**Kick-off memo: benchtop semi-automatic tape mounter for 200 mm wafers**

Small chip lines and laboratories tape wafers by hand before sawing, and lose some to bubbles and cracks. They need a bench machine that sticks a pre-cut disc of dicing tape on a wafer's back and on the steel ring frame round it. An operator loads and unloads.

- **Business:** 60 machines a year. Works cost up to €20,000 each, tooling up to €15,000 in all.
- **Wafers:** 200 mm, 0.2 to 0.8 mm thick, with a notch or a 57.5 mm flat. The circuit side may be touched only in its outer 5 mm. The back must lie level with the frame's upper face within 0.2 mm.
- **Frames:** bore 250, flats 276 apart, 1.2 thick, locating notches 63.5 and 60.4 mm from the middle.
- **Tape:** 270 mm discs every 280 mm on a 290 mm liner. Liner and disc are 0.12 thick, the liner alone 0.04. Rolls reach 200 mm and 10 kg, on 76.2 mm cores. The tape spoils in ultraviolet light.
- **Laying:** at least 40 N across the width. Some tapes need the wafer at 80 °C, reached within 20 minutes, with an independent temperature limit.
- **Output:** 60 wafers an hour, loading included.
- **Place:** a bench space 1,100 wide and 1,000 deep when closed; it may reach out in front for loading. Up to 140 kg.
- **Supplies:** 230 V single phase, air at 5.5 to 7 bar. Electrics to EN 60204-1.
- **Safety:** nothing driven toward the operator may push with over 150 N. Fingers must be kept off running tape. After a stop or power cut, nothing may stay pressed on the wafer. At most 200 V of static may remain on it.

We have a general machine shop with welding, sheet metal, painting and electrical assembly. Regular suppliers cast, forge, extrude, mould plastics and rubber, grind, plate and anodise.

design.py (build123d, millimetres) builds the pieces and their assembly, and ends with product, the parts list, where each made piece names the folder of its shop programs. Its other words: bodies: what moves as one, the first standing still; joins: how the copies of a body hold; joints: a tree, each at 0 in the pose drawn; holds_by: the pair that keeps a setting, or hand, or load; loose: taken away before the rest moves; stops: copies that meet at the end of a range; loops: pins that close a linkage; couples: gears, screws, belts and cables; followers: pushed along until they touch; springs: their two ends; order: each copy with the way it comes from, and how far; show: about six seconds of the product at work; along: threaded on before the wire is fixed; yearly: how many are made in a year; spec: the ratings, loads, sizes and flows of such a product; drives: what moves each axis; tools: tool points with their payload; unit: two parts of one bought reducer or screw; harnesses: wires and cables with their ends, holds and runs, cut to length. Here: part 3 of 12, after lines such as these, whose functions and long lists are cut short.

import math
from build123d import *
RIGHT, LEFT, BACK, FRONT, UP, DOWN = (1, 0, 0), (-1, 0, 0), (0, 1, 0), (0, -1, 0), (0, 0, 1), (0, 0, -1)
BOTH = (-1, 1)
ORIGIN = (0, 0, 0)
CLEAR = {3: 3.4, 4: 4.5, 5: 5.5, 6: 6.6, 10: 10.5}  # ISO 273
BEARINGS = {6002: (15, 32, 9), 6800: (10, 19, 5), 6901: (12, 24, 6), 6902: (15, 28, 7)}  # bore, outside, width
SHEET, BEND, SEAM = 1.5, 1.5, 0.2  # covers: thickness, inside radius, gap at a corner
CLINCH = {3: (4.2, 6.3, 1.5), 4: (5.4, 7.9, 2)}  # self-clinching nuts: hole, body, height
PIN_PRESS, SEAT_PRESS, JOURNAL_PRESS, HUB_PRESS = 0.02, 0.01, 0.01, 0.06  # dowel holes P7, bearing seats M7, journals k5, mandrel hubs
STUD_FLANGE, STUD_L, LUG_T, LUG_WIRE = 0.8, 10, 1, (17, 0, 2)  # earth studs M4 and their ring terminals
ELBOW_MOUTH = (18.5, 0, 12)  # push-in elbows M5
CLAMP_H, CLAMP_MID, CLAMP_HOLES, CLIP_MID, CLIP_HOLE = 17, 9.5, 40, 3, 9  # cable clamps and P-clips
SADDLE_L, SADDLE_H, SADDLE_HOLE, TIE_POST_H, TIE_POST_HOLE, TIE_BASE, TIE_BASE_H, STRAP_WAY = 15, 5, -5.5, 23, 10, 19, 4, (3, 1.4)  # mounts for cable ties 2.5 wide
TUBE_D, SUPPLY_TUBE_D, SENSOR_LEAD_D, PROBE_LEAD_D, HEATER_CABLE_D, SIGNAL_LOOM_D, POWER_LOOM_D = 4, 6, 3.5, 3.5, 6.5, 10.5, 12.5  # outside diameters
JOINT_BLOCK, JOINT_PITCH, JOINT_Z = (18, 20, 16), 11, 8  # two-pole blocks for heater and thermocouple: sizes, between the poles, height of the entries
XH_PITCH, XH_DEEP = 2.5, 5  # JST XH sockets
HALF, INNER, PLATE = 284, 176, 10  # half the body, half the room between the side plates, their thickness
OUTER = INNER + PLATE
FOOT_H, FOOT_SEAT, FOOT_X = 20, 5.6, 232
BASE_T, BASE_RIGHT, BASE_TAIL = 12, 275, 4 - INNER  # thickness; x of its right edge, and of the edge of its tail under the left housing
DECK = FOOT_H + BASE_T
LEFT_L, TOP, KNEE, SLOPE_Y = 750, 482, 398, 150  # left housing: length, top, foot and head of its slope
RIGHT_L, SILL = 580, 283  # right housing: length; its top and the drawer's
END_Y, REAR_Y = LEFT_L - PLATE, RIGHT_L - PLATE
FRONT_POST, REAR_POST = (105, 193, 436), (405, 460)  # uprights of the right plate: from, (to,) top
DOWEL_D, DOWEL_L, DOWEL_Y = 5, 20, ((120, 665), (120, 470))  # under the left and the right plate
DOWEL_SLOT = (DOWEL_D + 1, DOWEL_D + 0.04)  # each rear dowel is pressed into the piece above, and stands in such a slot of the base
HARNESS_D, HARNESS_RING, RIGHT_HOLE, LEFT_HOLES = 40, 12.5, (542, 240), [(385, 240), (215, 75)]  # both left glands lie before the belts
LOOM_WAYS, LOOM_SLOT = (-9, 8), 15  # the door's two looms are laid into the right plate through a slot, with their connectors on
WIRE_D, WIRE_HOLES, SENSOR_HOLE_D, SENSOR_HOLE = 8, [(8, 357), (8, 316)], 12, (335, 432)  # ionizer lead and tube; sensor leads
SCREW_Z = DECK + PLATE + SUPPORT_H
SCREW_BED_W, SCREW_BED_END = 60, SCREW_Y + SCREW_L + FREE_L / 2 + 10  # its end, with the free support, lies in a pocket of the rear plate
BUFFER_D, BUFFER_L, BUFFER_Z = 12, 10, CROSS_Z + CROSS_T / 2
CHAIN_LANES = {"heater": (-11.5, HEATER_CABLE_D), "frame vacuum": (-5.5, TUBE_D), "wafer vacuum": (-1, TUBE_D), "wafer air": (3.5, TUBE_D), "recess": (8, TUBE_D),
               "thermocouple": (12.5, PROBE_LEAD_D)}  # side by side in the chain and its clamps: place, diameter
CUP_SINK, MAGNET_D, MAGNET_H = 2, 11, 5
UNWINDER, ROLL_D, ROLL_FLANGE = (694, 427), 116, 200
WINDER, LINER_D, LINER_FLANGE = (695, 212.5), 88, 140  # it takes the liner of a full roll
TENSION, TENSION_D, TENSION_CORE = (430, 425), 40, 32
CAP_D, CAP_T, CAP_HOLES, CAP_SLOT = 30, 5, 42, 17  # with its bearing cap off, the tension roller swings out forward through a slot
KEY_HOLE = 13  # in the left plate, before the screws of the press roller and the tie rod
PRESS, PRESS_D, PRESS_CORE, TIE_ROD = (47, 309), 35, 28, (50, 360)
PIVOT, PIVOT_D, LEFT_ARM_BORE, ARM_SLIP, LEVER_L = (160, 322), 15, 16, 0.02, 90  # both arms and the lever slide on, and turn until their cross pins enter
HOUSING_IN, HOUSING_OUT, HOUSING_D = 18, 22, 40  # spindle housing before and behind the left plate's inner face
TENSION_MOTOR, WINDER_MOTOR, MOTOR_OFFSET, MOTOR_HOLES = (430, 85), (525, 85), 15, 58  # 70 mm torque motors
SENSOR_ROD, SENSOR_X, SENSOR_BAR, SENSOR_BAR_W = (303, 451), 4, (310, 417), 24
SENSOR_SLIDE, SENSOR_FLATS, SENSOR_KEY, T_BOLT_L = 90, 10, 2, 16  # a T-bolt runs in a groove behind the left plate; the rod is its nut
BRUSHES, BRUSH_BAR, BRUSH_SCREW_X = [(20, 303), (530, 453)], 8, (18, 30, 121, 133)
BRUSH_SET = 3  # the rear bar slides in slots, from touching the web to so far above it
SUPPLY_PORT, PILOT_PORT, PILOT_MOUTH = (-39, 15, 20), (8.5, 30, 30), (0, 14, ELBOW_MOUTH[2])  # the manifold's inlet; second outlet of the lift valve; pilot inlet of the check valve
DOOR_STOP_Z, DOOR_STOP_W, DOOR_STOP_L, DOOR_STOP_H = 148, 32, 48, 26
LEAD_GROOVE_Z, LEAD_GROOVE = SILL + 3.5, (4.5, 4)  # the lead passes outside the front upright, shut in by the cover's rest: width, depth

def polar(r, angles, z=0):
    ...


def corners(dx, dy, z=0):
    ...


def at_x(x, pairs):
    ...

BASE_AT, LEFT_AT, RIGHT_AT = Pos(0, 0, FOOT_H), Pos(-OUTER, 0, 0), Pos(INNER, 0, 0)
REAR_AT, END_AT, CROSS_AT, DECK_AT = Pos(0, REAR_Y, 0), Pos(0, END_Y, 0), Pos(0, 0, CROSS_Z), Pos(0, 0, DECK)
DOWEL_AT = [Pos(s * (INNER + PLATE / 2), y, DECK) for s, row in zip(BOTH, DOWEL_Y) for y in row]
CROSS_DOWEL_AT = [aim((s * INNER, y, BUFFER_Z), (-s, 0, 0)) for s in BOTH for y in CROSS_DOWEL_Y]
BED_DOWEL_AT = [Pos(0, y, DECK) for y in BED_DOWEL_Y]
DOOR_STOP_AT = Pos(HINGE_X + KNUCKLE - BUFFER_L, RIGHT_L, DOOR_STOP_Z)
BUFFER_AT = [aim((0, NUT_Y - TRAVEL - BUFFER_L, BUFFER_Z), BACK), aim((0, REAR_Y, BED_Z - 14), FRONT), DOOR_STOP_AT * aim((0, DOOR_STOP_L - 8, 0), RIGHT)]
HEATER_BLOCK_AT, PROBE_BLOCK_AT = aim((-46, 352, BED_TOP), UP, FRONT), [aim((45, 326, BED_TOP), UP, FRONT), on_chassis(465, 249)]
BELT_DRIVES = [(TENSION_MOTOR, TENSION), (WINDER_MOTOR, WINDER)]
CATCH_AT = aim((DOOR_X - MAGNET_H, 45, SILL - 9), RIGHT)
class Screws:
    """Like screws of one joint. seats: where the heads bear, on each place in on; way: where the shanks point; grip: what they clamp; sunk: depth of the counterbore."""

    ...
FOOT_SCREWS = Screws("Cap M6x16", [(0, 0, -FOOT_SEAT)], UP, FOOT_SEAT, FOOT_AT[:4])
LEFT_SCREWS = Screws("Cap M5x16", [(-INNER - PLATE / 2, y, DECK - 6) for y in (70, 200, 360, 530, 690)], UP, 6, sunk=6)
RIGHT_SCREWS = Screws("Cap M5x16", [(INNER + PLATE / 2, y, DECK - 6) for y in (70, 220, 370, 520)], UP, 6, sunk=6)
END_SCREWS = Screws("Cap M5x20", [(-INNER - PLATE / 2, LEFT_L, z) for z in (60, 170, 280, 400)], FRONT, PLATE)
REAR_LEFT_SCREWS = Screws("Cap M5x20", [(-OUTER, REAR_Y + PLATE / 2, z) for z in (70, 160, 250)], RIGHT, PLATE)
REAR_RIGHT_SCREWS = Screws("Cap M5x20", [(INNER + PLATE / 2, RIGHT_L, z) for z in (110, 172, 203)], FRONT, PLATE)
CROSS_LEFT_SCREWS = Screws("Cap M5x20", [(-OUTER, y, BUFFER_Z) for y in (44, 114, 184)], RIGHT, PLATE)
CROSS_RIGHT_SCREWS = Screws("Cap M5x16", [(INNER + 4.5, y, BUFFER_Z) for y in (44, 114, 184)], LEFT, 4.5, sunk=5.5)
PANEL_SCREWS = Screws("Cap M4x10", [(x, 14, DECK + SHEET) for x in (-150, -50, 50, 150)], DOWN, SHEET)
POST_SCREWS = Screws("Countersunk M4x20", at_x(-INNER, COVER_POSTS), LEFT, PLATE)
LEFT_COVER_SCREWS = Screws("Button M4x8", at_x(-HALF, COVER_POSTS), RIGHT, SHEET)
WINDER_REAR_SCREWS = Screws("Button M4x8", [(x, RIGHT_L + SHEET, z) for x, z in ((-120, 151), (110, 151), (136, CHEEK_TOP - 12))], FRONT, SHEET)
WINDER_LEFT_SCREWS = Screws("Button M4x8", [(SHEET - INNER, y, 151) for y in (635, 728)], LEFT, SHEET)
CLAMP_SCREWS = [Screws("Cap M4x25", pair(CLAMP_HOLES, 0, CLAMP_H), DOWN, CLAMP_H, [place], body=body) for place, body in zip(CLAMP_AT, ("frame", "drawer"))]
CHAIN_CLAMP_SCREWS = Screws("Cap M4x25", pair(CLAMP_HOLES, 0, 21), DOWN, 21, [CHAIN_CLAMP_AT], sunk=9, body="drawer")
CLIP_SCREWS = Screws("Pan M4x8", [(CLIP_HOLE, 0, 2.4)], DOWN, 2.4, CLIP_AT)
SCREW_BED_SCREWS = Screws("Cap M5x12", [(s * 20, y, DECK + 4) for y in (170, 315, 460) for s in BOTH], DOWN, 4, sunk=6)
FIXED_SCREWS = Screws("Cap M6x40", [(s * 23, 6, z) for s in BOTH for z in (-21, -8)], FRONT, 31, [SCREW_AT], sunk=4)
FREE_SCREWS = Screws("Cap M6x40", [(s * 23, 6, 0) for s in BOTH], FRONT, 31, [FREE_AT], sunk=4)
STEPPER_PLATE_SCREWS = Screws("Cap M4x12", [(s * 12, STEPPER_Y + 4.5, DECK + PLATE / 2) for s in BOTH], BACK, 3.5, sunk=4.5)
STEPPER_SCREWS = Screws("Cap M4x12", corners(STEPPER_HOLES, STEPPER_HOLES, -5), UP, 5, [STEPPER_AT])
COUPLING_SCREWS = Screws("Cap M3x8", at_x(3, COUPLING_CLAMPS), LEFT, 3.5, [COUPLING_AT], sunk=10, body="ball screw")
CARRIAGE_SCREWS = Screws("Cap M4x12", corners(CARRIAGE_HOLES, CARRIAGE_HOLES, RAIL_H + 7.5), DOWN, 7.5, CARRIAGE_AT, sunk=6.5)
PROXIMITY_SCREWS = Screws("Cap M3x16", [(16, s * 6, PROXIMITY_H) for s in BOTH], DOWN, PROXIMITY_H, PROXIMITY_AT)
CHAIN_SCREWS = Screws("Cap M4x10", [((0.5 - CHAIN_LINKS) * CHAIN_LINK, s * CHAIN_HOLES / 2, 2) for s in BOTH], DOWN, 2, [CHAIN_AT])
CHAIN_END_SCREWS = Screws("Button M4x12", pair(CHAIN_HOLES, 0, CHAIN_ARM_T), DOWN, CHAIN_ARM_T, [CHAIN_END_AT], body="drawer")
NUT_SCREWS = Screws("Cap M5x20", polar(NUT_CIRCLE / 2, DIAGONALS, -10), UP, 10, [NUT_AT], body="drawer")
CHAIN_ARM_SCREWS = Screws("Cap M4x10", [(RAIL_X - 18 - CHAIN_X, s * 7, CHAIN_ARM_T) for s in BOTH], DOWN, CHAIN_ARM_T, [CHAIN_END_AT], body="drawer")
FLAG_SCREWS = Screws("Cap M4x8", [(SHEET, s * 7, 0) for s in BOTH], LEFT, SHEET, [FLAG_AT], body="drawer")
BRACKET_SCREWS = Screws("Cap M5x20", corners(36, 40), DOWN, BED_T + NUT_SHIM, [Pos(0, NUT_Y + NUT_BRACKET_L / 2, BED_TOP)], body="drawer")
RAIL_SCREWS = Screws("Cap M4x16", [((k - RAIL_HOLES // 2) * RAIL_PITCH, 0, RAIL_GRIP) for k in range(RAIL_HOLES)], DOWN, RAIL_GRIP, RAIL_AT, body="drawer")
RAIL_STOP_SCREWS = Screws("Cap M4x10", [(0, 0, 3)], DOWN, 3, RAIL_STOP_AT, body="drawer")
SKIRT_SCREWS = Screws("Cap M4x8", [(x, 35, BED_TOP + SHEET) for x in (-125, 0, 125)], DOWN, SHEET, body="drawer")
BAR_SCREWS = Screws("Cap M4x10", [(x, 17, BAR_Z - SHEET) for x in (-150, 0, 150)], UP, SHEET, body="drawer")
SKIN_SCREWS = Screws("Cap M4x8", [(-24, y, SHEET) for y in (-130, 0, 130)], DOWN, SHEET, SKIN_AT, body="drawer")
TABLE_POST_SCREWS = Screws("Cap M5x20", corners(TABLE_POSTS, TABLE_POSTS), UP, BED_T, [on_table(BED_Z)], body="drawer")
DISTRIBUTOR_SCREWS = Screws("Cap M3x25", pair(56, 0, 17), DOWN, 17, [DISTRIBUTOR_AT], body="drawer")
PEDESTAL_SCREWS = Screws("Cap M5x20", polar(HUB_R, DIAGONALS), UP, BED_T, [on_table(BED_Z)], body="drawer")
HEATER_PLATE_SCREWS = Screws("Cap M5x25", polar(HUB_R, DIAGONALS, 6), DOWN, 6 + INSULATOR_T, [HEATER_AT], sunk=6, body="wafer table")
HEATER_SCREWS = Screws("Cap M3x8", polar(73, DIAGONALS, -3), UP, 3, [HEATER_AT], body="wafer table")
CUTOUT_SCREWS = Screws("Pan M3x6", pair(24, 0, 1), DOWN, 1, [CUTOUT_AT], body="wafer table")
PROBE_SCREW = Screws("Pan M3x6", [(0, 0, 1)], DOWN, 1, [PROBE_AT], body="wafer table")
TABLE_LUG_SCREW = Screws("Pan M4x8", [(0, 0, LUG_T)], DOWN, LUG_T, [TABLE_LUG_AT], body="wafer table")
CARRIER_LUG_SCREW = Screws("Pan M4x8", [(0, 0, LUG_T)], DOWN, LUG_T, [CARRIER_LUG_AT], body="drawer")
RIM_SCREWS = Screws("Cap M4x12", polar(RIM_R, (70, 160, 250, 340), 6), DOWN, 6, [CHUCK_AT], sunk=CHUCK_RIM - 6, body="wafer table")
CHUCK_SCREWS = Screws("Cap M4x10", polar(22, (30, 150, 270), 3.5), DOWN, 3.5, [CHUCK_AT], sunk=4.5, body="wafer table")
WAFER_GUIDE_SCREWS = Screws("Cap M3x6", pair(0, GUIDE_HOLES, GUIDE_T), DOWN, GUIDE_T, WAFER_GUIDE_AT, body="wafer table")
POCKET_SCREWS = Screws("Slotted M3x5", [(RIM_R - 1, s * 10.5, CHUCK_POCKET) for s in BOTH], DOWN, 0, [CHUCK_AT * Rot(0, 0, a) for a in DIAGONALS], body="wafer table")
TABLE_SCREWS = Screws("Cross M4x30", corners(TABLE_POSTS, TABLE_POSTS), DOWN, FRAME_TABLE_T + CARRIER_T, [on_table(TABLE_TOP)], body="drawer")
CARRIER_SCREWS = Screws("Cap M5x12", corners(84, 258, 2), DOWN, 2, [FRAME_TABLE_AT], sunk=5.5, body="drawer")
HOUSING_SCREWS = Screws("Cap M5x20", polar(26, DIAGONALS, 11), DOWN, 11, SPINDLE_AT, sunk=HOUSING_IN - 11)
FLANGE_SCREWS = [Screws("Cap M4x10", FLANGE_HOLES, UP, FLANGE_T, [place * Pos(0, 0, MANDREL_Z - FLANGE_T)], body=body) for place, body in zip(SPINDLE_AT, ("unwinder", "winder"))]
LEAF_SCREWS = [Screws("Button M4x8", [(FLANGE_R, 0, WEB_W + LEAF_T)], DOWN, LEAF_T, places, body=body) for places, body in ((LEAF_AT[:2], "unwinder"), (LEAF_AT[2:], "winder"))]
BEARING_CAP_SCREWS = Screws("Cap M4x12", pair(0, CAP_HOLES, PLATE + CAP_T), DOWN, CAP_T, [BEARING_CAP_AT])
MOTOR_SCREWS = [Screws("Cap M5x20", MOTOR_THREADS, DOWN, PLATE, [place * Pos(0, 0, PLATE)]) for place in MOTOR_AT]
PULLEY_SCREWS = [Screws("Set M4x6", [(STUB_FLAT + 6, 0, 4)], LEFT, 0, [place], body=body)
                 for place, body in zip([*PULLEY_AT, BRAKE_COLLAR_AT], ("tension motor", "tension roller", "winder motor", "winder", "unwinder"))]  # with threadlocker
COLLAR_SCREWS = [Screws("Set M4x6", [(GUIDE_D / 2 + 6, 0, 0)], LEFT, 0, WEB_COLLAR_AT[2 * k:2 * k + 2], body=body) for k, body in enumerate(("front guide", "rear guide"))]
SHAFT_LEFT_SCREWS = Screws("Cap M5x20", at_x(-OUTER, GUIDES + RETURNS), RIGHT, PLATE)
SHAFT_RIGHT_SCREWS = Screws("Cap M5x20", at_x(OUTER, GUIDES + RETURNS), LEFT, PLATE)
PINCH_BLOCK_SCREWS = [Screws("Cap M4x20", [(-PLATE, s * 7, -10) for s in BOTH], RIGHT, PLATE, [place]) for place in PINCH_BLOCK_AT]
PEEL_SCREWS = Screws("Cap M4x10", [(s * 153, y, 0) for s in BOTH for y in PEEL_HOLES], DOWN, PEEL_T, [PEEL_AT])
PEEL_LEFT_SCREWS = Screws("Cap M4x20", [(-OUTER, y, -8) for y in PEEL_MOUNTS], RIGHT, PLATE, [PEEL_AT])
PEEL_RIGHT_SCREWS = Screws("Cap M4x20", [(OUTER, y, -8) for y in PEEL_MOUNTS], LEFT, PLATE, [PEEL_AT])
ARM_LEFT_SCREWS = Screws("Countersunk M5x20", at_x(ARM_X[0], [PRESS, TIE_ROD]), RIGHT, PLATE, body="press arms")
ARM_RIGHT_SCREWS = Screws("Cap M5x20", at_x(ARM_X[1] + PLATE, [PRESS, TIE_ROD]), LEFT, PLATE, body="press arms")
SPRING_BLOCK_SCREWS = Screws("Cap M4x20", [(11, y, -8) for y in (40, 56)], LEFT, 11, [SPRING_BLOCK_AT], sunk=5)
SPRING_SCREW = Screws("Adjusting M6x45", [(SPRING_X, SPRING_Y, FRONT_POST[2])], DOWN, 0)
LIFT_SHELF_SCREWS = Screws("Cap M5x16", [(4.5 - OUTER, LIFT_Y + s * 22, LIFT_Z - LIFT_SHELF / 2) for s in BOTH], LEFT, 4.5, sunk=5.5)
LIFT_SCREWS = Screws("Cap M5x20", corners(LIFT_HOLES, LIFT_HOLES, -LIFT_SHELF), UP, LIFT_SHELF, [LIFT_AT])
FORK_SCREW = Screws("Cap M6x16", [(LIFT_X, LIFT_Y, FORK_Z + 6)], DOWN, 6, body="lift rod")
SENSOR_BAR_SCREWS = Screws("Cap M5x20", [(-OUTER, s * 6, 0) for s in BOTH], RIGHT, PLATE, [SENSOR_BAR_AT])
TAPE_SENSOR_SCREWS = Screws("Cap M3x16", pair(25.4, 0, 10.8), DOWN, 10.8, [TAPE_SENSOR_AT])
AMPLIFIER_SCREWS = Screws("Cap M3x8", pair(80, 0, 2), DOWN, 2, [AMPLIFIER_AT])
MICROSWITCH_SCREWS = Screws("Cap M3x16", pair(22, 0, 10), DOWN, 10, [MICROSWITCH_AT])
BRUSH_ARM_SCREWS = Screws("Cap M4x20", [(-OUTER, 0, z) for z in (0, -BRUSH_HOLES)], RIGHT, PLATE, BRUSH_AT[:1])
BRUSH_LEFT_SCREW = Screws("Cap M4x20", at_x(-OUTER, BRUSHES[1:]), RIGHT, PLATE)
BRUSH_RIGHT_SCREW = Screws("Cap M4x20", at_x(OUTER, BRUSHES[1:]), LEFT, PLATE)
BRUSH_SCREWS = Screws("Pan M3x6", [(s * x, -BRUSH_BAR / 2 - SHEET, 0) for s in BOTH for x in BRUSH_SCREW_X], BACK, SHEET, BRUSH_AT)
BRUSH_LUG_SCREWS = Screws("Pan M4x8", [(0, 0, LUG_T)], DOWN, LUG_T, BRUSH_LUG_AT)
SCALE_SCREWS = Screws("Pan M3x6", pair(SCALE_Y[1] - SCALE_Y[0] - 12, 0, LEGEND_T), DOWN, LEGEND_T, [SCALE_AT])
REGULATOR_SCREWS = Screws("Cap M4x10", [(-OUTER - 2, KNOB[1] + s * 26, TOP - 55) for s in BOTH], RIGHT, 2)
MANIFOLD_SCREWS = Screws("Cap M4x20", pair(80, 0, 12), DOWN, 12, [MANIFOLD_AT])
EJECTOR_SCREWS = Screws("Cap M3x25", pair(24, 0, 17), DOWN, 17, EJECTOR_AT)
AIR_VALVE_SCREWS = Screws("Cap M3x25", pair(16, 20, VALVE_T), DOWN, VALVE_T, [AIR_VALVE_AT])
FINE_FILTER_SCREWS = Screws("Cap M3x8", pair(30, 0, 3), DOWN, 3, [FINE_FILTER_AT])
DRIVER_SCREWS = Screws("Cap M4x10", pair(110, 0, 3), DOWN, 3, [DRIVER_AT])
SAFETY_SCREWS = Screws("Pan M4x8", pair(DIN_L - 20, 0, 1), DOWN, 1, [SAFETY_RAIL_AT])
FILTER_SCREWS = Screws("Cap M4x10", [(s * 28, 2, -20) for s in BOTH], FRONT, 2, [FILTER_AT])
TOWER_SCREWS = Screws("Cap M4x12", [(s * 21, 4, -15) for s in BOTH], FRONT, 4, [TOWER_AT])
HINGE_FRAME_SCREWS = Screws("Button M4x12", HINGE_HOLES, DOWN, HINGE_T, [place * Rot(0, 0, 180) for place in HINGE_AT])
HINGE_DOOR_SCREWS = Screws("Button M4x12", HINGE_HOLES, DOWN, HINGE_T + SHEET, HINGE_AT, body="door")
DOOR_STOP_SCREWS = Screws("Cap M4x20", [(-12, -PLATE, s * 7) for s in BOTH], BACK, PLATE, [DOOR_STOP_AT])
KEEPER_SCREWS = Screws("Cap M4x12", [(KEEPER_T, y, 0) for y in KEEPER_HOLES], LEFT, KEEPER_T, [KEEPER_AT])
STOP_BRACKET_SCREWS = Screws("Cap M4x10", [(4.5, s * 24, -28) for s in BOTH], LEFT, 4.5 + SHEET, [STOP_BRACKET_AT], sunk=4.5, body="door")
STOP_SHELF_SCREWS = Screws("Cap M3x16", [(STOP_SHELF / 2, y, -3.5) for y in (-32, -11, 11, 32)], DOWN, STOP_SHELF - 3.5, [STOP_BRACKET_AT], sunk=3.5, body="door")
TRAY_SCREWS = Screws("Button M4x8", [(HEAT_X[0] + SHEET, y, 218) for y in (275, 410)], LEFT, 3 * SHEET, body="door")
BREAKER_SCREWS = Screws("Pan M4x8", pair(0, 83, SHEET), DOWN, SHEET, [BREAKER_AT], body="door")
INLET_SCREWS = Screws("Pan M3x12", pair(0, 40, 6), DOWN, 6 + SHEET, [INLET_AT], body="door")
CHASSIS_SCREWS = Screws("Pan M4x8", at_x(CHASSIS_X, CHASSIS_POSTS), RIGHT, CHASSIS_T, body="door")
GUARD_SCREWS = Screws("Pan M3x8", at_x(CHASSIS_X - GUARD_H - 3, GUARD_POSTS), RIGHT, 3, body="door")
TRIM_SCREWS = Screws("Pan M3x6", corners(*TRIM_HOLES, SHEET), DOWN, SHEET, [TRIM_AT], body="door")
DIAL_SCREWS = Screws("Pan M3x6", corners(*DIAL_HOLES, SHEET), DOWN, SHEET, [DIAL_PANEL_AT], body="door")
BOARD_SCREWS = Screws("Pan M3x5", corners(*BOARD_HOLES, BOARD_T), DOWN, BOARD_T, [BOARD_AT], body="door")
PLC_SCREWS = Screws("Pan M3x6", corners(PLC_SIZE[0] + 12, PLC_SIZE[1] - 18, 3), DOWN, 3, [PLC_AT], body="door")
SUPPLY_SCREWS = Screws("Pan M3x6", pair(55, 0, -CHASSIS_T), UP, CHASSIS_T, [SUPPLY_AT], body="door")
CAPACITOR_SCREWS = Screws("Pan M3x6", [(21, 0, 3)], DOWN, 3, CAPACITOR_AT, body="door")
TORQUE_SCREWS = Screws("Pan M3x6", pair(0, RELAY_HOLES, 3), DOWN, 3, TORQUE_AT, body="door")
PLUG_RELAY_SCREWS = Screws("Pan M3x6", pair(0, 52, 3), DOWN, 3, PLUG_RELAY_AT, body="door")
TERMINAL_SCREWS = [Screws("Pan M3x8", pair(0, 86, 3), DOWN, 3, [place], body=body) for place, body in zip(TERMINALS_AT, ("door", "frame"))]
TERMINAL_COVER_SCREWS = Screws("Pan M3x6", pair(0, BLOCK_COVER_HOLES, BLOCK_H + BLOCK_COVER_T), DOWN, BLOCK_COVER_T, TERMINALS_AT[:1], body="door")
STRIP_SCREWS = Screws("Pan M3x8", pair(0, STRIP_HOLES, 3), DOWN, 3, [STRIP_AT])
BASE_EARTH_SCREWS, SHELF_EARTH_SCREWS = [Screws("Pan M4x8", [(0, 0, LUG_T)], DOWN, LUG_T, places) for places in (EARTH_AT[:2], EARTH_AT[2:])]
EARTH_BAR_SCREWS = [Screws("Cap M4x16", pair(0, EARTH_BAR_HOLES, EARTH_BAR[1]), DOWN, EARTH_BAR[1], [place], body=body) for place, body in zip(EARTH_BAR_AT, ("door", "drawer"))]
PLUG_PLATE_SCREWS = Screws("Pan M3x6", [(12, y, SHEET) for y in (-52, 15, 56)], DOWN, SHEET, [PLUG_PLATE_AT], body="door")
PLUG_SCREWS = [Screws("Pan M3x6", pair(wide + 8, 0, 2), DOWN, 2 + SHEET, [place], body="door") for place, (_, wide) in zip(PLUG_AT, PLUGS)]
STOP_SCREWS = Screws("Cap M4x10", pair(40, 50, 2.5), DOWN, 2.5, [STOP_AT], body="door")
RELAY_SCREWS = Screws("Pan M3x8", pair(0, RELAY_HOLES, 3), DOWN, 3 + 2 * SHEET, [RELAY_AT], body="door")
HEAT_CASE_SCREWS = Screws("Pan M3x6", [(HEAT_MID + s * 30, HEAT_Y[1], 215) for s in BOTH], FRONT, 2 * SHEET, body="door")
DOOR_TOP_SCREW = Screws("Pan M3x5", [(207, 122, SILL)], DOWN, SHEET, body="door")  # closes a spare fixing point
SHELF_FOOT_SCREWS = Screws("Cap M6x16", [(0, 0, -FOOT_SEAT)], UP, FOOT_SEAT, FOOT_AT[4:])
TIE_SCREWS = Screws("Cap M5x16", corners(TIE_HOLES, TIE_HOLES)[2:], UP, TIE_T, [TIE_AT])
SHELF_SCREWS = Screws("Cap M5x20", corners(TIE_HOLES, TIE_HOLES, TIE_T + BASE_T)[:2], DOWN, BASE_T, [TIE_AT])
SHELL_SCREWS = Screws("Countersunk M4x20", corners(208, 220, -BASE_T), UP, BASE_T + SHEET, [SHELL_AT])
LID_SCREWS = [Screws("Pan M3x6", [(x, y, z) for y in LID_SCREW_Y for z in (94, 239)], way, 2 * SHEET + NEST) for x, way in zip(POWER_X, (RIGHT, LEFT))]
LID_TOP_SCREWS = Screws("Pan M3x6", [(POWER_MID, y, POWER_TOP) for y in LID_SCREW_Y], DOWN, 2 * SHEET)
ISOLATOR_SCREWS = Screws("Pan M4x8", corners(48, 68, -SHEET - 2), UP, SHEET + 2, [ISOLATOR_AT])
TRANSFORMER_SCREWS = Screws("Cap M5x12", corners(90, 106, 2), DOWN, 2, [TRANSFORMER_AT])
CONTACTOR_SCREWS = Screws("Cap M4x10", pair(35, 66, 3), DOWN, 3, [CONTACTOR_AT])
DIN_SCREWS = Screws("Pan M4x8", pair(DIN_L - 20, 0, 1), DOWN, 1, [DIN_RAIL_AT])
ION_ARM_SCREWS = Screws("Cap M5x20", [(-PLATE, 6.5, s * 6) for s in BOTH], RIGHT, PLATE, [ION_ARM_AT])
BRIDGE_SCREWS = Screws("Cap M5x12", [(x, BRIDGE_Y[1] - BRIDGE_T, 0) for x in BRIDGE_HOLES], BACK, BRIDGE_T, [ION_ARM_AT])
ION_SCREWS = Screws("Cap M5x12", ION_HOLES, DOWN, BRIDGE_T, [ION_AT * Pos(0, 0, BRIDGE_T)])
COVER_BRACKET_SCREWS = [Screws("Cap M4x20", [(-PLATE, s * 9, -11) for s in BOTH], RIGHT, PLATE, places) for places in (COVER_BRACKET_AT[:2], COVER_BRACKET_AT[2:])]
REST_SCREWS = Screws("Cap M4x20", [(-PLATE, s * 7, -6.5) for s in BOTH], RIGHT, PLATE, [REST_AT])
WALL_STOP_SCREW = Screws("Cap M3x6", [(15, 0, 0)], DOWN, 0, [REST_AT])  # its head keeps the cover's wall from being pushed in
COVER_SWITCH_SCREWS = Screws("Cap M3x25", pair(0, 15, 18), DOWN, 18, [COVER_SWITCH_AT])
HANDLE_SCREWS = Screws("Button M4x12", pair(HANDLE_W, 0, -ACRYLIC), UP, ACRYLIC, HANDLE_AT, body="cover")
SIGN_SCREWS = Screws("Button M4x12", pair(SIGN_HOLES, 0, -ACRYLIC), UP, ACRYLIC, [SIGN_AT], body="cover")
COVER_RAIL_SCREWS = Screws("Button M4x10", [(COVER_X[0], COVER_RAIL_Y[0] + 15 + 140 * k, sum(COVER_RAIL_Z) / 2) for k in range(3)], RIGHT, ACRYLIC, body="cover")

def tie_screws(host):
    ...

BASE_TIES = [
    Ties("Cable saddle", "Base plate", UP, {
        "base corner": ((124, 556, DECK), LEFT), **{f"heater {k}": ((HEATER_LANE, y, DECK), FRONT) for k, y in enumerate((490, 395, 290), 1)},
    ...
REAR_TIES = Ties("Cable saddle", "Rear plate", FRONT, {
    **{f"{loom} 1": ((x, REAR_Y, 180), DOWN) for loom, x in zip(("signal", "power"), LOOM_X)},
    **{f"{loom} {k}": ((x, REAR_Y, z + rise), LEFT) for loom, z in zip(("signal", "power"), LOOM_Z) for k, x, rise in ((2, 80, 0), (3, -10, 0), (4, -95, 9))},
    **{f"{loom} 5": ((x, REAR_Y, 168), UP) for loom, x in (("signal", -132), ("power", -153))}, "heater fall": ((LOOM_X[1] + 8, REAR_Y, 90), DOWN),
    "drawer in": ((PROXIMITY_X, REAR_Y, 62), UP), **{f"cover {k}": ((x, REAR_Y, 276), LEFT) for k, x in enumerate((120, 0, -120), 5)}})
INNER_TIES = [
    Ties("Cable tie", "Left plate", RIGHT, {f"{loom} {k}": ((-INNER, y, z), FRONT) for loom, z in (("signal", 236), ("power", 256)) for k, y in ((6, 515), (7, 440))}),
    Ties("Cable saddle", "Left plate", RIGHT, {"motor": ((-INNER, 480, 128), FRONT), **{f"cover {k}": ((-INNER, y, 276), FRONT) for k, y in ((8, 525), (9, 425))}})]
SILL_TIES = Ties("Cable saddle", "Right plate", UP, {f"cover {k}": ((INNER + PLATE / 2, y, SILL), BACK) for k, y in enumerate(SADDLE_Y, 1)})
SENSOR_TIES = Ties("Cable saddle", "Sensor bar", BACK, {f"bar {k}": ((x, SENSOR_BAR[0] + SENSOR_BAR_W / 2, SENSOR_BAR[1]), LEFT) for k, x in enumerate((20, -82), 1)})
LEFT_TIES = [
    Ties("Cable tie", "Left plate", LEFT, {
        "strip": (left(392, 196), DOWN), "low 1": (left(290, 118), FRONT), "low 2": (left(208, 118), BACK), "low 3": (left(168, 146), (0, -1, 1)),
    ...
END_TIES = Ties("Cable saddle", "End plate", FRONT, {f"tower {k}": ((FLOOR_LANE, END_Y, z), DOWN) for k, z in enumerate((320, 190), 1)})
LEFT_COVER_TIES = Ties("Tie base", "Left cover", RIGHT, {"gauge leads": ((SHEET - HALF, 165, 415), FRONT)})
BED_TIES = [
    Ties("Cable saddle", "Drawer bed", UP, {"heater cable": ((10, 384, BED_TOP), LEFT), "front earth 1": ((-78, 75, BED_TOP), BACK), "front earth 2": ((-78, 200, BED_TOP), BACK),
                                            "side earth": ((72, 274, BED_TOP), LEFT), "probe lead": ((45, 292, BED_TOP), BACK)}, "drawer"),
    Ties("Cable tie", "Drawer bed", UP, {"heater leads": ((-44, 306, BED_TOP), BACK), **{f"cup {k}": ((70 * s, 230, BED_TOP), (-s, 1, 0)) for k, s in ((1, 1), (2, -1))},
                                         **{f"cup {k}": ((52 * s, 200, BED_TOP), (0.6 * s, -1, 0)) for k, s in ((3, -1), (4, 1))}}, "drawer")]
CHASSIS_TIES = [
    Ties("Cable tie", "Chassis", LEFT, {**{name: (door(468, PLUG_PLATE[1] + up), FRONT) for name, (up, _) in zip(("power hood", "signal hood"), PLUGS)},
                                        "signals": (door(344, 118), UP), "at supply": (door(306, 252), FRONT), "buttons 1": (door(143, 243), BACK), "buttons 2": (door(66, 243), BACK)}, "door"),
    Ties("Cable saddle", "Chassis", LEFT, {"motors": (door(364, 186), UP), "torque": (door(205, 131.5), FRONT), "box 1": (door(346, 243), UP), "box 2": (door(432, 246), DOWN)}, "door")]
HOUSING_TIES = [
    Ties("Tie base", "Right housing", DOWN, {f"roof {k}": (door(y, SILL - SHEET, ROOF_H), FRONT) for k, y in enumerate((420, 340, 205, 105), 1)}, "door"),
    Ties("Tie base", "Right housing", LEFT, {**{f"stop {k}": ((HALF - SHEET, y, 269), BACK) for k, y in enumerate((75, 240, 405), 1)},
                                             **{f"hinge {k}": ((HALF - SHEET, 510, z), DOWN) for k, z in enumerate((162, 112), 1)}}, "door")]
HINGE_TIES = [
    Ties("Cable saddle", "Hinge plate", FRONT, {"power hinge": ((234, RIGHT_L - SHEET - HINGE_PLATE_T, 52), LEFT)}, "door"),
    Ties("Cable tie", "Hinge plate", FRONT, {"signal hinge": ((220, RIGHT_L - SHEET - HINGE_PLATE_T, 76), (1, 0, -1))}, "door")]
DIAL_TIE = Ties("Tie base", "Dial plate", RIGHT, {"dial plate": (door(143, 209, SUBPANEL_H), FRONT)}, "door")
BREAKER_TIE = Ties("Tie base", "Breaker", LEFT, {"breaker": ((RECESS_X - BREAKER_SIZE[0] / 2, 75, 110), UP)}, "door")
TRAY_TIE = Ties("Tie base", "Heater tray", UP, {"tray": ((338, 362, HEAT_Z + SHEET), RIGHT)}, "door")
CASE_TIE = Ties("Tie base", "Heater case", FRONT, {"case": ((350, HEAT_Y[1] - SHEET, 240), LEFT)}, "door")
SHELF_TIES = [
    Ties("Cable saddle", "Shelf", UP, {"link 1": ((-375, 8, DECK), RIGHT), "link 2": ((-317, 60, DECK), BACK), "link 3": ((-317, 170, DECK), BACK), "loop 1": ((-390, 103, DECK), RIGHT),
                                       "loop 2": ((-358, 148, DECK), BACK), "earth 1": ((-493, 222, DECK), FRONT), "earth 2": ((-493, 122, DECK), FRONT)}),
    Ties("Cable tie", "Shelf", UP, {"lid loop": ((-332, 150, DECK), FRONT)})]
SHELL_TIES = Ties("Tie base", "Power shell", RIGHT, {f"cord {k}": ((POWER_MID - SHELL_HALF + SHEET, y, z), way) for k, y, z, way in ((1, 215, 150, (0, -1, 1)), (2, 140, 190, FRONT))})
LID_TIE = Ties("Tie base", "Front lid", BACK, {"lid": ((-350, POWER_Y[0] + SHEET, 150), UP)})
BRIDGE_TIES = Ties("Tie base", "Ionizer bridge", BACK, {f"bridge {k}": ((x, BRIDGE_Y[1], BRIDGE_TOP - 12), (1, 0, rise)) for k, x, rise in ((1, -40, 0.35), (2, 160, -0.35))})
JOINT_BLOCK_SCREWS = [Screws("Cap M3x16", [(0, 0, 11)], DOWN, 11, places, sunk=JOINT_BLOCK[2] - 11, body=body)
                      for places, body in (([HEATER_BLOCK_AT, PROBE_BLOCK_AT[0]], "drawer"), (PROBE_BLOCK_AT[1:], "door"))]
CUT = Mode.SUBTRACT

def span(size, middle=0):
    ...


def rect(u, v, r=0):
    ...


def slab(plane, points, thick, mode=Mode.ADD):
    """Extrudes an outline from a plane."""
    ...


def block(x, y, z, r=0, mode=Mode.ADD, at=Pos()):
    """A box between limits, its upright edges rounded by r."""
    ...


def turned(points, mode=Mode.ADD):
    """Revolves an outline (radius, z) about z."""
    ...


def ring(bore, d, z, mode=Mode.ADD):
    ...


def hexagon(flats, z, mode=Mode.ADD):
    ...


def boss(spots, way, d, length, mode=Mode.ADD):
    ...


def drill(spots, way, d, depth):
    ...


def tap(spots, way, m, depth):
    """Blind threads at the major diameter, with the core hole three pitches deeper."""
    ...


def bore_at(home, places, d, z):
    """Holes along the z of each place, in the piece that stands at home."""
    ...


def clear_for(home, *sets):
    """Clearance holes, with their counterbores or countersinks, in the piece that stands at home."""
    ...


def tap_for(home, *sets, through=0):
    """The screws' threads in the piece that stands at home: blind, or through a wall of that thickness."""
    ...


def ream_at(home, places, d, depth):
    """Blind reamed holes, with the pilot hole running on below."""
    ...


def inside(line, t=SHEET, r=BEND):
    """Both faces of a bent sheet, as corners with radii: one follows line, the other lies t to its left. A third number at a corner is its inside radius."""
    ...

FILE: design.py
def strip(plane, line, length, t=SHEET, r=BEND):
    """A sheet with parallel bends, extruded from a plane; the metal lies left of line."""
    near, far = inside(line, t, r)
    slab(plane, near + far[::-1], length)


def flange(plane, a, b, length, ends=(0, 0), t=SHEET, r=BEND):
    """Folds a flange up from the edge a to b of the panel on plane, which lies to the edge's left. ends: how far it stands out past a and b.
    Gives the flange's own plane, with the origin at b, x toward a and y away from the bend."""
    a, b = plane.from_local_coords(a), plane.from_local_coords(b)
    up, back, wide = plane.z_dir, (a - b).normalized(), (a - b).length
    revolve(Face(Wire.make_polygon([a, b, b + up * t, a + up * t])), Axis(a + up * (r + t), back), 90)
    out = up.cross(back)
    wall = Plane(origin=b + (out + up) * (r + t), x_dir=back, z_dir=-out)
    slab(wall, rect((-ends[1], wide + ends[0]), (0, length)), t)
    return wall

def pan(plane, u, v, deep, sides=(0, 1, 2, 3)):
    """A tray of those outside sizes with walls on its sides (0 low v, 1 high u, 2 high v, 3 low u); the even ones close the corners."""
    r = BEND + SHEET
    floor = [p[:2] for p in rect((u[0] + r * (3 in sides), u[1] - r * (1 in sides)), (v[0] + r * (0 in sides), v[1] - r * (2 in sides)))]
    slab(plane, floor, SHEET)
    for k in sides:
        past = BEND - SEAM if k % 2 else r
        flange(plane, floor[k], floor[(k + 1) % 4], deep - r, [past * (n % 4 in sides) for n in (k - 1, k + 1)])


# ---- Standard parts
SUNK_HEAD = {"Countersunk": 2.24, "Cross": 2.1}  # head diameter over thread diameter
STANDARD = {"Cap": "ISO4762", "Button": "ISO7380", "Countersunk": "ISO10642", "Pan": "ISO7045", "Set": "ISO4026",
            "Cross": "countersunk cross-recess screw ISO 7046", "Slotted": "slotted cheese head screw ISO 1207", "Adjusting": "fully threaded socket head screw"}


def make_screw(head, m, length):
    r, tip = m / 2, 0.12 * m
    with BuildPart() as screw:
        turned([(0, -length), (r - tip, -length), (r, tip - length), (r, 0), (0, 0)])
        if head in ("Cap", "Adjusting"):
            d, high, key = {3: 5.5, 4: 7, 5: 8.5, 6: 10}[m], m, max(m - 1, 2.5)
            turned([(0, 0), (d / 2, 0), (d / 2, 0.9 * m), (0.45 * d, high), (0, high)])
        elif head in ("Button", "Pan"):
            d, high, key = {"Button4": (7.6, 2.2, 2.5), "Pan3": (5.6, 2.4, 0), "Pan4": (8, 3.1, 0)}[f"{head}{m}"]
            turned([(0, 0), (d / 2, 0), (d / 2, high, high * (0.85 if key else 0.6)), (0, high)])
        elif head in SUNK_HEAD:
            d, high, key = SUNK_HEAD[head] * m, 0, (m + 1) / 2 * (head == "Countersunk")
            turned([(0, r - d / 2), (r, r - d / 2), (d / 2, 0), (0, 0)])
        elif head == "Slotted":
            d, high, key = 5.5, 2, 0
            ring(0, d, (0, high))
        else:
            d, high, key = m, 0, r
        if key:
            hexagon(key, (high - 0.45 * m, high), CUT)
        elif head == "Slotted":
            block(span(d + 1), span(0.8), (high - 0.9, high), mode=CUT)
        else:
            for turn in (0, 90):
                block(span(m), span(0.22 * m), (high - 0.45 * m, high), mode=CUT, at=Rot(0, 0, turn))
    return screw.part


def screws(piece):
    """Every copy of one size of screw."""
    sets = [s for s in Screws.every if s.piece == piece]
    screw = make_screw(sets[0].head, sets[0].m, sets[0].length)
    return [place * screw for s in sets for place in s.places]


def make_inner_ring(number):
    bore, d, wide = BEARINGS[number]
    with BuildPart() as inner:
        ring(bore, bore + 0.32 * (d - bore), (0, wide))
    return inner.part


def make_outer_ring(number):
    bore, d, wide = BEARINGS[number]
    with BuildPart() as outer:
        ring(bore + 0.32 * (d - bore) + 0.1, d, (0, wide))
        for z in (0, wide - 0.3):  # the shields lie below the faces
            ring(0, d - 0.25 * (d - bore), (z, z + 0.3), CUT)
    return outer.part


def make_dowel(d, length):
    with BuildPart() as dowel:
        ring(0, d, (0, length))
        chamfer(dowel.edges().filter_by(GeomType.CIRCLE), 0.1 * d)
    return dowel.part


def make_frame_dowel():
    with BuildPart() as dowel:
        add(make_dowel(DOWEL_D, DOWEL_L))
        drill([ORIGIN], UP, 3, 6)  # M3 for the puller
    return dowel.part


def make_sleeve(bore, d, length):
    with BuildPart() as sleeve:
        ring(bore, d, (0, length))
    return sleeve.part


def make_o_ring(bore, cord):
    with BuildPart() as seal:
        Torus((bore + cord) / 2, cord / 2)
    return seal.part


def make_clinch_nut(m):
    shank, d, high = CLINCH[m]
    with BuildPart() as nut:
        turned([(m / 2, -0.9), (shank / 2, -0.9), (shank / 2, 0), (d / 2, 0), (d / 2, high), (m / 2, high)])
    return nut.part


def make_hexagon_nut(m, flats, high):
    r, tip = flats / 2, 0.6 * flats
    with BuildPart() as nut:
        hexagon(flats, (0, high))
        turned([(m / 2, 0), (r - 0.1, 0), (tip, 0.5), (tip, high - 0.5), (r - 0.1, high), (m / 2, high)], Mode.INTERSECT)
    return nut.part


def make_earth_stud():
    with BuildPart() as stud_part:
        turned([(0, 0), (2.75, 0), (2.75, STUD_FLANGE), (2, STUD_FLANGE), (2, STUD_L), (1.5, STUD_L + STUD_FLANGE), (0, STUD_L + STUD_FLANGE)])
    return stud_part.part


def grommet_body(d, wall, lip):
    r, t = d / 2, 1.5
    turned([(0, t), (r + lip, t, 1), (r + lip, 0), (r, 0), (r, -wall), (r + lip, -wall), (r + lip, -wall - t, 1), (0, -wall - t)])


def make_grommet(d, bore, wall, lip=1.5):
    with BuildPart() as grommet:
        grommet_body(d, wall, lip)
        Hole(bore / 2)
    return grommet.part


HARNESS_PORTS = [ORIGIN, *polar(HARNESS_RING, range(0, 360, 45))]


def make_harness_gland():
    with BuildPart() as gland:
        grommet_body(HARNESS_D, PLATE, 2.5)
        Hole(SIGNAL_LOOM_D / 2)
        with Locations(*HARNESS_PORTS[1:]):
            Hole(3.6)
    return gland.part


def make_loom_gland():
    """A gland with a way for each of the two finished looms."""
    with BuildPart() as gland:
        grommet_body(HARNESS_D, PLATE, 2.5)
        for x, d in zip(LOOM_WAYS, (SIGNAL_LOOM_D, POWER_LOOM_D)):
            with Locations((x, 0, 0)):
                Hole(d / 2)
    return gland.part


def make_cable_clamp(mid, home, fixing):
    """Both halves of a clamp with a way for each line of the drag chain, so far from its foot."""
    with BuildPart() as clamp:
        block(span(CLAMP_HOLES + 10), span(10), (0, mid + CLAMP_H - CLAMP_MID), 2)
        for x, d in CHAIN_LANES.values():
            drill([(x, -5, mid)], BACK, d, 10)
        clear_for(home, fixing)
    return clamp.part


def make_p_clip():
    with BuildPart() as clip:
        block((0, CLIP_HOLE + 5), span(10), (0, 2.4), 1)
        slab(Plane.XZ.offset(-5), rect(span(2 * CLIP_MID), (0, 2 * CLIP_MID), 2.5), 10)
        drill([(0, -5, CLIP_MID)], BACK, SENSOR_LEAD_D, 10)
        drill([(CLIP_HOLE, 0, 0)], UP, CLEAR[4], 2.4)
    return clip.part


def strap_way(top):
    """The tunnel for the tie, under a mount's top."""
    block(span(STRAP_WAY[0]), span(TIE_BASE), (top - 1.2 - STRAP_WAY[1], top - 1.2), mode=CUT)


def make_cable_saddle():
    with BuildPart() as saddle:
        block(span(SADDLE_L, -3), span(9), (0, SADDLE_H), 1.5)
        strap_way(SADDLE_H)
        clear_for(REAR_TIES.places[0], *REAR_TIES.screws)
    return saddle.part


def make_tie_base():
    with BuildPart() as base:
        block(span(TIE_BASE), span(TIE_BASE), (0, 1.4), 2)
        block(span(8), span(8), (1.4, TIE_BASE_H), 1)
        strap_way(TIE_BASE_H)
    return base.part


def make_joint_block():
    """Two poles with sunk screws; the wires enter along x."""
    long, wide, high = JOINT_BLOCK
    with BuildPart() as joint:
        block(span(long), span(wide), (0, high), 2)
        drill([(-long / 2, s * JOINT_PITCH / 2, JOINT_Z) for s in BOTH], RIGHT, 3.2, long)
        drill(corners(10, JOINT_PITCH, high), DOWN, 4, 4)
        clear_for(HEATER_BLOCK_AT, JOINT_BLOCK_SCREWS[0])
    return joint.part


def socket_mouth(place, wide, high, deep):
    """The room for a plug in a bought unit; z of the place is the way in which the plug comes out."""
    block(span(wide + 0.3), span(high + 0.3), (-deep, 0), mode=CUT, at=place)


def xh_socket(place, poles):
    socket_mouth(place, XH_PITCH * poles + 2.3, 5.7, XH_DEEP)  # JST XH


NIPPLE_D = 6  # thread, major diameter
NIPPLE_DEEP = 5.5  # length of the thread
NIPPLE_AF = 9  # hexagon, across flats
NIPPLE_BODY = 8  # height of the hexagon
NIPPLE_ANGLE = 45  # the head's lean from the thread's axis
NIPPLE_Z = 4.5  # height at which the head's axis leaves the thread's
NIPPLE_OUT = 5.0  # along the head's axis to its foot
NIPPLE_HEAD = 6.5  # diameter of the head's bead, which the coupler grips


def make_grease_nipple():
    lean = math.radians(NIPPLE_ANGLE)
    along = (math.sin(lean), 0, math.cos(lean))
    with BuildPart() as nipple:
        Cylinder(NIPPLE_D / 2, NIPPLE_DEEP, align=(Align.CENTER, Align.CENTER, Align.MAX))
        chamfer(nipple.edges().group_by(Axis.Z)[0], 0.6)
        with BuildSketch():
            RegularPolygon(NIPPLE_AF / 2, 6, major_radius=False, rotation=30)  # a flat faces +x
        extrude(amount=NIPPLE_BODY)
        with BuildSketch(Plane(origin=(0, 0, NIPPLE_Z), x_dir=(along[2], 0, -along[0]), z_dir=(0, -1, 0))):  # half the head
            f = NIPPLE_OUT
            Polygon((0, 0), (3, 0), (3, f), (2.45, f + 1.4), (2.45, f + 2.8), (NIPPLE_HEAD / 2, f + 3.8), (NIPPLE_HEAD / 2, f + 4.9), (1.6, f + 7.5), (0, f + 7.5), align=None)
        revolve(axis=Axis((0, 0, NIPPLE_Z), along))
        with Locations(Plane(origin=(0, 0, NIPPLE_Z), x_dir=(along[2], 0, -along[0]), z_dir=along).offset(NIPPLE_OUT + 7.5)):
            Cylinder(1, 1, mode=Mode.SUBTRACT)
            with Locations((0, 0, -0.9)):
                Sphere(0.9)  # the ball that closes it
        with Locations((0, 0, -NIPPLE_DEEP)):
            Cylinder(1.25, NIPPLE_DEEP + NIPPLE_Z, align=(Align.CENTER, Align.CENTER, Align.MIN), mode=Mode.SUBTRACT)
    return nipple.part


def make_silencer():
    with BuildPart() as silencer:
        hexagon(8, (0, 3))
        turned([(0, -4), (2.5, -4), (2.5, 3), (3.5, 3), (2.5, 11), (0, 11)])
        ring(0, 2.5, (-4, 9), CUT)
    return silencer.part


def make_panel_nut(d, flats, high):
    with BuildPart() as nut:
        hexagon(flats, (-high, 0))
        drill([ORIGIN], DOWN, d, high)
    return nut.part


def make_standoff(length):
    with BuildPart() as standoff:
        hexagon(5.5, (0, length))
        boss([ORIGIN], DOWN, 3, 6)
        drill([(0, 0, length)], DOWN, 3, min(length - 1, 8))
    return standoff.part


def make_foot():
    with BuildPart() as foot:
        turned([(3.2, 0), (3.2, -FOOT_SEAT), (6.5, -FOOT_SEAT), (6.5, -FOOT_H), (16, -FOOT_H, 1.9), (19, 0)])
    return foot.part


def make_buffer():
    with BuildPart() as buffer:
        turned([(0, -8), (2, -8), (2, 0), (BUFFER_D / 2, 0), (BUFFER_D / 2, BUFFER_L, 1), (0, BUFFER_L)])
    return buffer.part


def make_magnet():
    with BuildPart() as magnet:
        ring(0, MAGNET_D, (0, MAGNET_H))
        ring(6.4, 7.4, (MAGNET_H - 0.4, MAGNET_H), CUT)
    return magnet.part


def make_elbow(tube=4, throttle=False, pilot=False):
    axis, r = (0, 0, ELBOW_MOUTH[2]), tube / 2 + 3.25
    with BuildPart() as elbow:
        hexagon(8, (0, 4))
        turned([(0, -4), (2.5, -4), (2.5, 4), (r, 4), (r, axis[2] + r + 0.25, 3), (0, axis[2] + r + 0.25)])
        boss([axis], RIGHT, tube + 6, 16.3)
        boss([axis], RIGHT, tube + 4, ELBOW_MOUTH[0])  # release collar
        drill([ELBOW_MOUTH], LEFT, tube + 0.2, ELBOW_MOUTH[0] + 2)
        drill([axis], DOWN, 2.5, 16)
        if throttle:  # needle with lock nut and knob
            top = axis[2] + r
            hexagon(7, (top, top + 2.5))
            turned([(0, top), (1.5, top), (1.5, top + 7), (3, top + 7), (3, top + 11, 0.5), (0, top + 11)])
        if pilot:  # air at this port opens the check valve
            boss([PILOT_MOUTH], FRONT, tube + 4, 10.5)
            drill([PILOT_MOUTH], FRONT, tube + 0.2, 9)
    return elbow.part


# ---- Frame
def make_base_plate():
    dowels = DOWEL_AT + BED_DOWEL_AT
    with BuildPart() as plate:
        slab(Plane.XY, [(-HALF, 0), (BASE_RIGHT, 0, 2), (BASE_RIGHT, RIGHT_L, 2), (BASE_TAIL, RIGHT_L, 8), (BASE_TAIL, LEFT_L, 2), (-HALF, LEFT_L)], BASE_T)
        clear_for(BASE_AT, LEFT_SCREWS, RIGHT_SCREWS)
        tap_for(BASE_AT, FOOT_SCREWS, PANEL_SCREWS, SCREW_BED_SCREWS, PROXIMITY_SCREWS, CHAIN_SCREWS, TIE_SCREWS, CLAMP_SCREWS[0], BASE_EARTH_SCREWS, *tie_screws("Base plate"), through=BASE_T)
        bore_at(BASE_AT, dowels[::2], DOWEL_D - PIN_PRESS, (-BASE_T, 0))
        with BuildSketch(), Locations(*[(p.position.X, p.position.Y) for p in dowels[1::2]]):
            SlotOverall(*DOWEL_SLOT, rotation=90)
        extrude(amount=BASE_T, mode=CUT)
    return plate.part


def make_left_plate():
    with BuildPart() as plate:
        slab(Plane.YZ, [(0, DECK), (END_Y, DECK), (END_Y, TOP), (SLOPE_Y, TOP), (0, KNEE)], PLATE)
        drill(at_x(0, [UNWINDER, WINDER]), RIGHT, HOUSING_D, PLATE)
        drill(at_x(0, [TENSION_MOTOR, WINDER_MOTOR]), RIGHT, 36, PLATE)
        drill(at_x(0, LEFT_HOLES), RIGHT, HARNESS_D, PLATE)
        drill(at_x(0, WIRE_HOLES), RIGHT, WIRE_D, PLATE)
        drill([(0, *SENSOR_HOLE)], RIGHT, SENSOR_HOLE_D, PLATE)
        drill(at_x(0, [PRESS, TIE_ROD]), RIGHT, KEY_HOLE, PLATE)
        bearing_seat((0, *PIVOT), RIGHT, 6902, SEAT_PRESS)
        bearing_seat((PLATE, *TENSION), LEFT, 6901)  # H7: the bearing comes out with its roller
        for place, s in zip(DOWEL_AT[:2], BOTH):
            ream_at(LEFT_AT, [place], DOWEL_D - s * PIN_PRESS, DOWEL_L / 2 + 1)
        bore_at(LEFT_AT, CROSS_DOWEL_AT[:2], DOWEL_D - PIN_PRESS, (-PLATE, 0))
        brush_slot()
        with BuildSketch(Plane.YZ), Locations(SENSOR_ROD):
            SlotCenterToCenter(SENSOR_SLIDE + 14, SENSOR_FLATS + 0.3)
        extrude(amount=SENSOR_KEY, mode=CUT)
        with BuildSketch(Plane.YZ):
            with Locations(SENSOR_ROD):  # the sensor slides along the web
                SlotCenterToCenter(SENSOR_SLIDE, CLEAR[5])
            for fixing, (motor, wheel) in zip(MOTOR_SCREWS, BELT_DRIVES):  # the motors slide to tighten their belts
                with Locations(*[(p.position.Y, p.position.Z) for p in fixing.places]):
                    SlotCenterToCenter(4, CLEAR[5], rotation=math.degrees(math.atan2(wheel[1] - motor[1], wheel[0] - motor[0])))
        extrude(amount=PLATE, mode=CUT)
        clear_for(LEFT_AT, REAR_LEFT_SCREWS, CROSS_LEFT_SCREWS, POST_SCREWS, SHAFT_LEFT_SCREWS, PINCH_BLOCK_SCREWS[0], PEEL_LEFT_SCREWS,
                  LIFT_SHELF_SCREWS, SENSOR_BAR_SCREWS, BRUSH_ARM_SCREWS, ION_ARM_SCREWS, COVER_BRACKET_SCREWS[0])
        tap_for(LEFT_AT, HOUSING_SCREWS, SCALE_SCREWS, BRUSH_LUG_SCREWS, REGULATOR_SCREWS, MANIFOLD_SCREWS, AIR_VALVE_SCREWS, FINE_FILTER_SCREWS, EJECTOR_SCREWS, DRIVER_SCREWS,
                STRIP_SCREWS, SAFETY_SCREWS, WINDER_LEFT_SCREWS, *tie_screws("Left plate"), through=PLATE)
        tap_for(LEFT_AT, LEFT_SCREWS, END_SCREWS)
    return plate.part


def bearing_seat(at, way, number, press=0):
    """In a side plate, from the face at that point."""
    _, d, wide = BEARINGS[number]
    drill([at], way, d - press, wide)
    drill([at], way, d - 3, PLATE)


def brush_slot():
    with BuildSketch(Plane.YZ, mode=Mode.PRIVATE) as slot, Locations(BRUSHES[1]):
        SlotCenterToCenter(BRUSH_SET, CLEAR[4], rotation=90)
    extrude(slot.sketch, amount=PLATE, mode=CUT)


def make_right_plate():
    (y0, y1, low), (y2, high) = FRONT_POST, REAR_POST
    with BuildPart() as plate:
        slab(Plane.YZ, [(0, DECK), (REAR_Y, DECK), (REAR_Y, high, 5), (y2, high, 12), (y2, SILL, 8), (y1, SILL, 8), (y1, low, 12), (y0, low, 3), (y0, SILL, 8), (0, SILL, 4)], PLATE)
        drill([(0, *RIGHT_HOLE)], RIGHT, HARNESS_D, PLATE)
        block((0, PLATE), (RIGHT_HOLE[0], REAR_Y), span(LOOM_SLOT, RIGHT_HOLE[1]), mode=CUT)
        bearing_seat((PLATE, *PIVOT), LEFT, 6902, SEAT_PRESS)
        drill([(0, *TENSION)], RIGHT, CAP_D, PLATE)
        block((0, PLATE), (y2, TENSION[0]), span(CAP_SLOT, TENSION[1]), mode=CUT)
        for place, s in zip(DOWEL_AT[2:], BOTH):
            ream_at(RIGHT_AT, [place], DOWEL_D - s * PIN_PRESS, DOWEL_L / 2 + 1)
        bore_at(RIGHT_AT, CROSS_DOWEL_AT[2:], DOWEL_D - PIN_PRESS, (-PLATE, 0))
        bore_at(RIGHT_AT, [CATCH_AT], MAGNET_D + 0.1, (0, MAGNET_H))
        block((PLATE - LEAD_GROOVE[1], PLATE), (y0 - 8, y1 + 8), span(LEAD_GROOVE[0], LEAD_GROOVE_Z), mode=CUT)
        brush_slot()
        clear_for(RIGHT_AT, CROSS_RIGHT_SCREWS, SHAFT_RIGHT_SCREWS, PINCH_BLOCK_SCREWS[1], PEEL_RIGHT_SCREWS, REST_SCREWS)
        tap_for(RIGHT_AT, SPRING_BLOCK_SCREWS, BEARING_CAP_SCREWS, CLIP_SCREWS, KEEPER_SCREWS, through=PLATE)
        tap_for(RIGHT_AT, RIGHT_SCREWS, REAR_RIGHT_SCREWS, COVER_SWITCH_SCREWS, *tie_screws("Right plate"))
    return plate.part

def make_rear_plate():
    with BuildPart() as plate:
        block((-INNER, OUTER), (0, PLATE), (DECK, SILL))
        slab(Plane.XZ, rect(span(SCREW_BED_W + 4), (0, SCREW_Z + 21), 6), REAR_Y - SCREW_BED_END - 1, CUT)
        bore_at(REAR_AT, BUFFER_AT[1:2], 4, (-PLATE, 0))
        clear_for(REAR_AT, REAR_RIGHT_SCREWS, COVER_BRACKET_SCREWS[1], DOOR_STOP_SCREWS)
        tap_for(REAR_AT, HINGE_FRAME_SCREWS, WINDER_REAR_SCREWS, *tie_screws("Rear plate"), through=PLATE)
        tap_for(REAR_AT, REAR_LEFT_SCREWS)
    return plate.part


def make_door_stop():
    with BuildPart() as stop:
        block((-DOOR_STOP_W, 0), (0, DOOR_STOP_L), span(DOOR_STOP_H))
        tap([(DOOR_STOP_AT.inverse() * BUFFER_AT[2]).position], LEFT, 4, 10)
        tap_for(DOOR_STOP_AT, DOOR_STOP_SCREWS)
    return stop.part
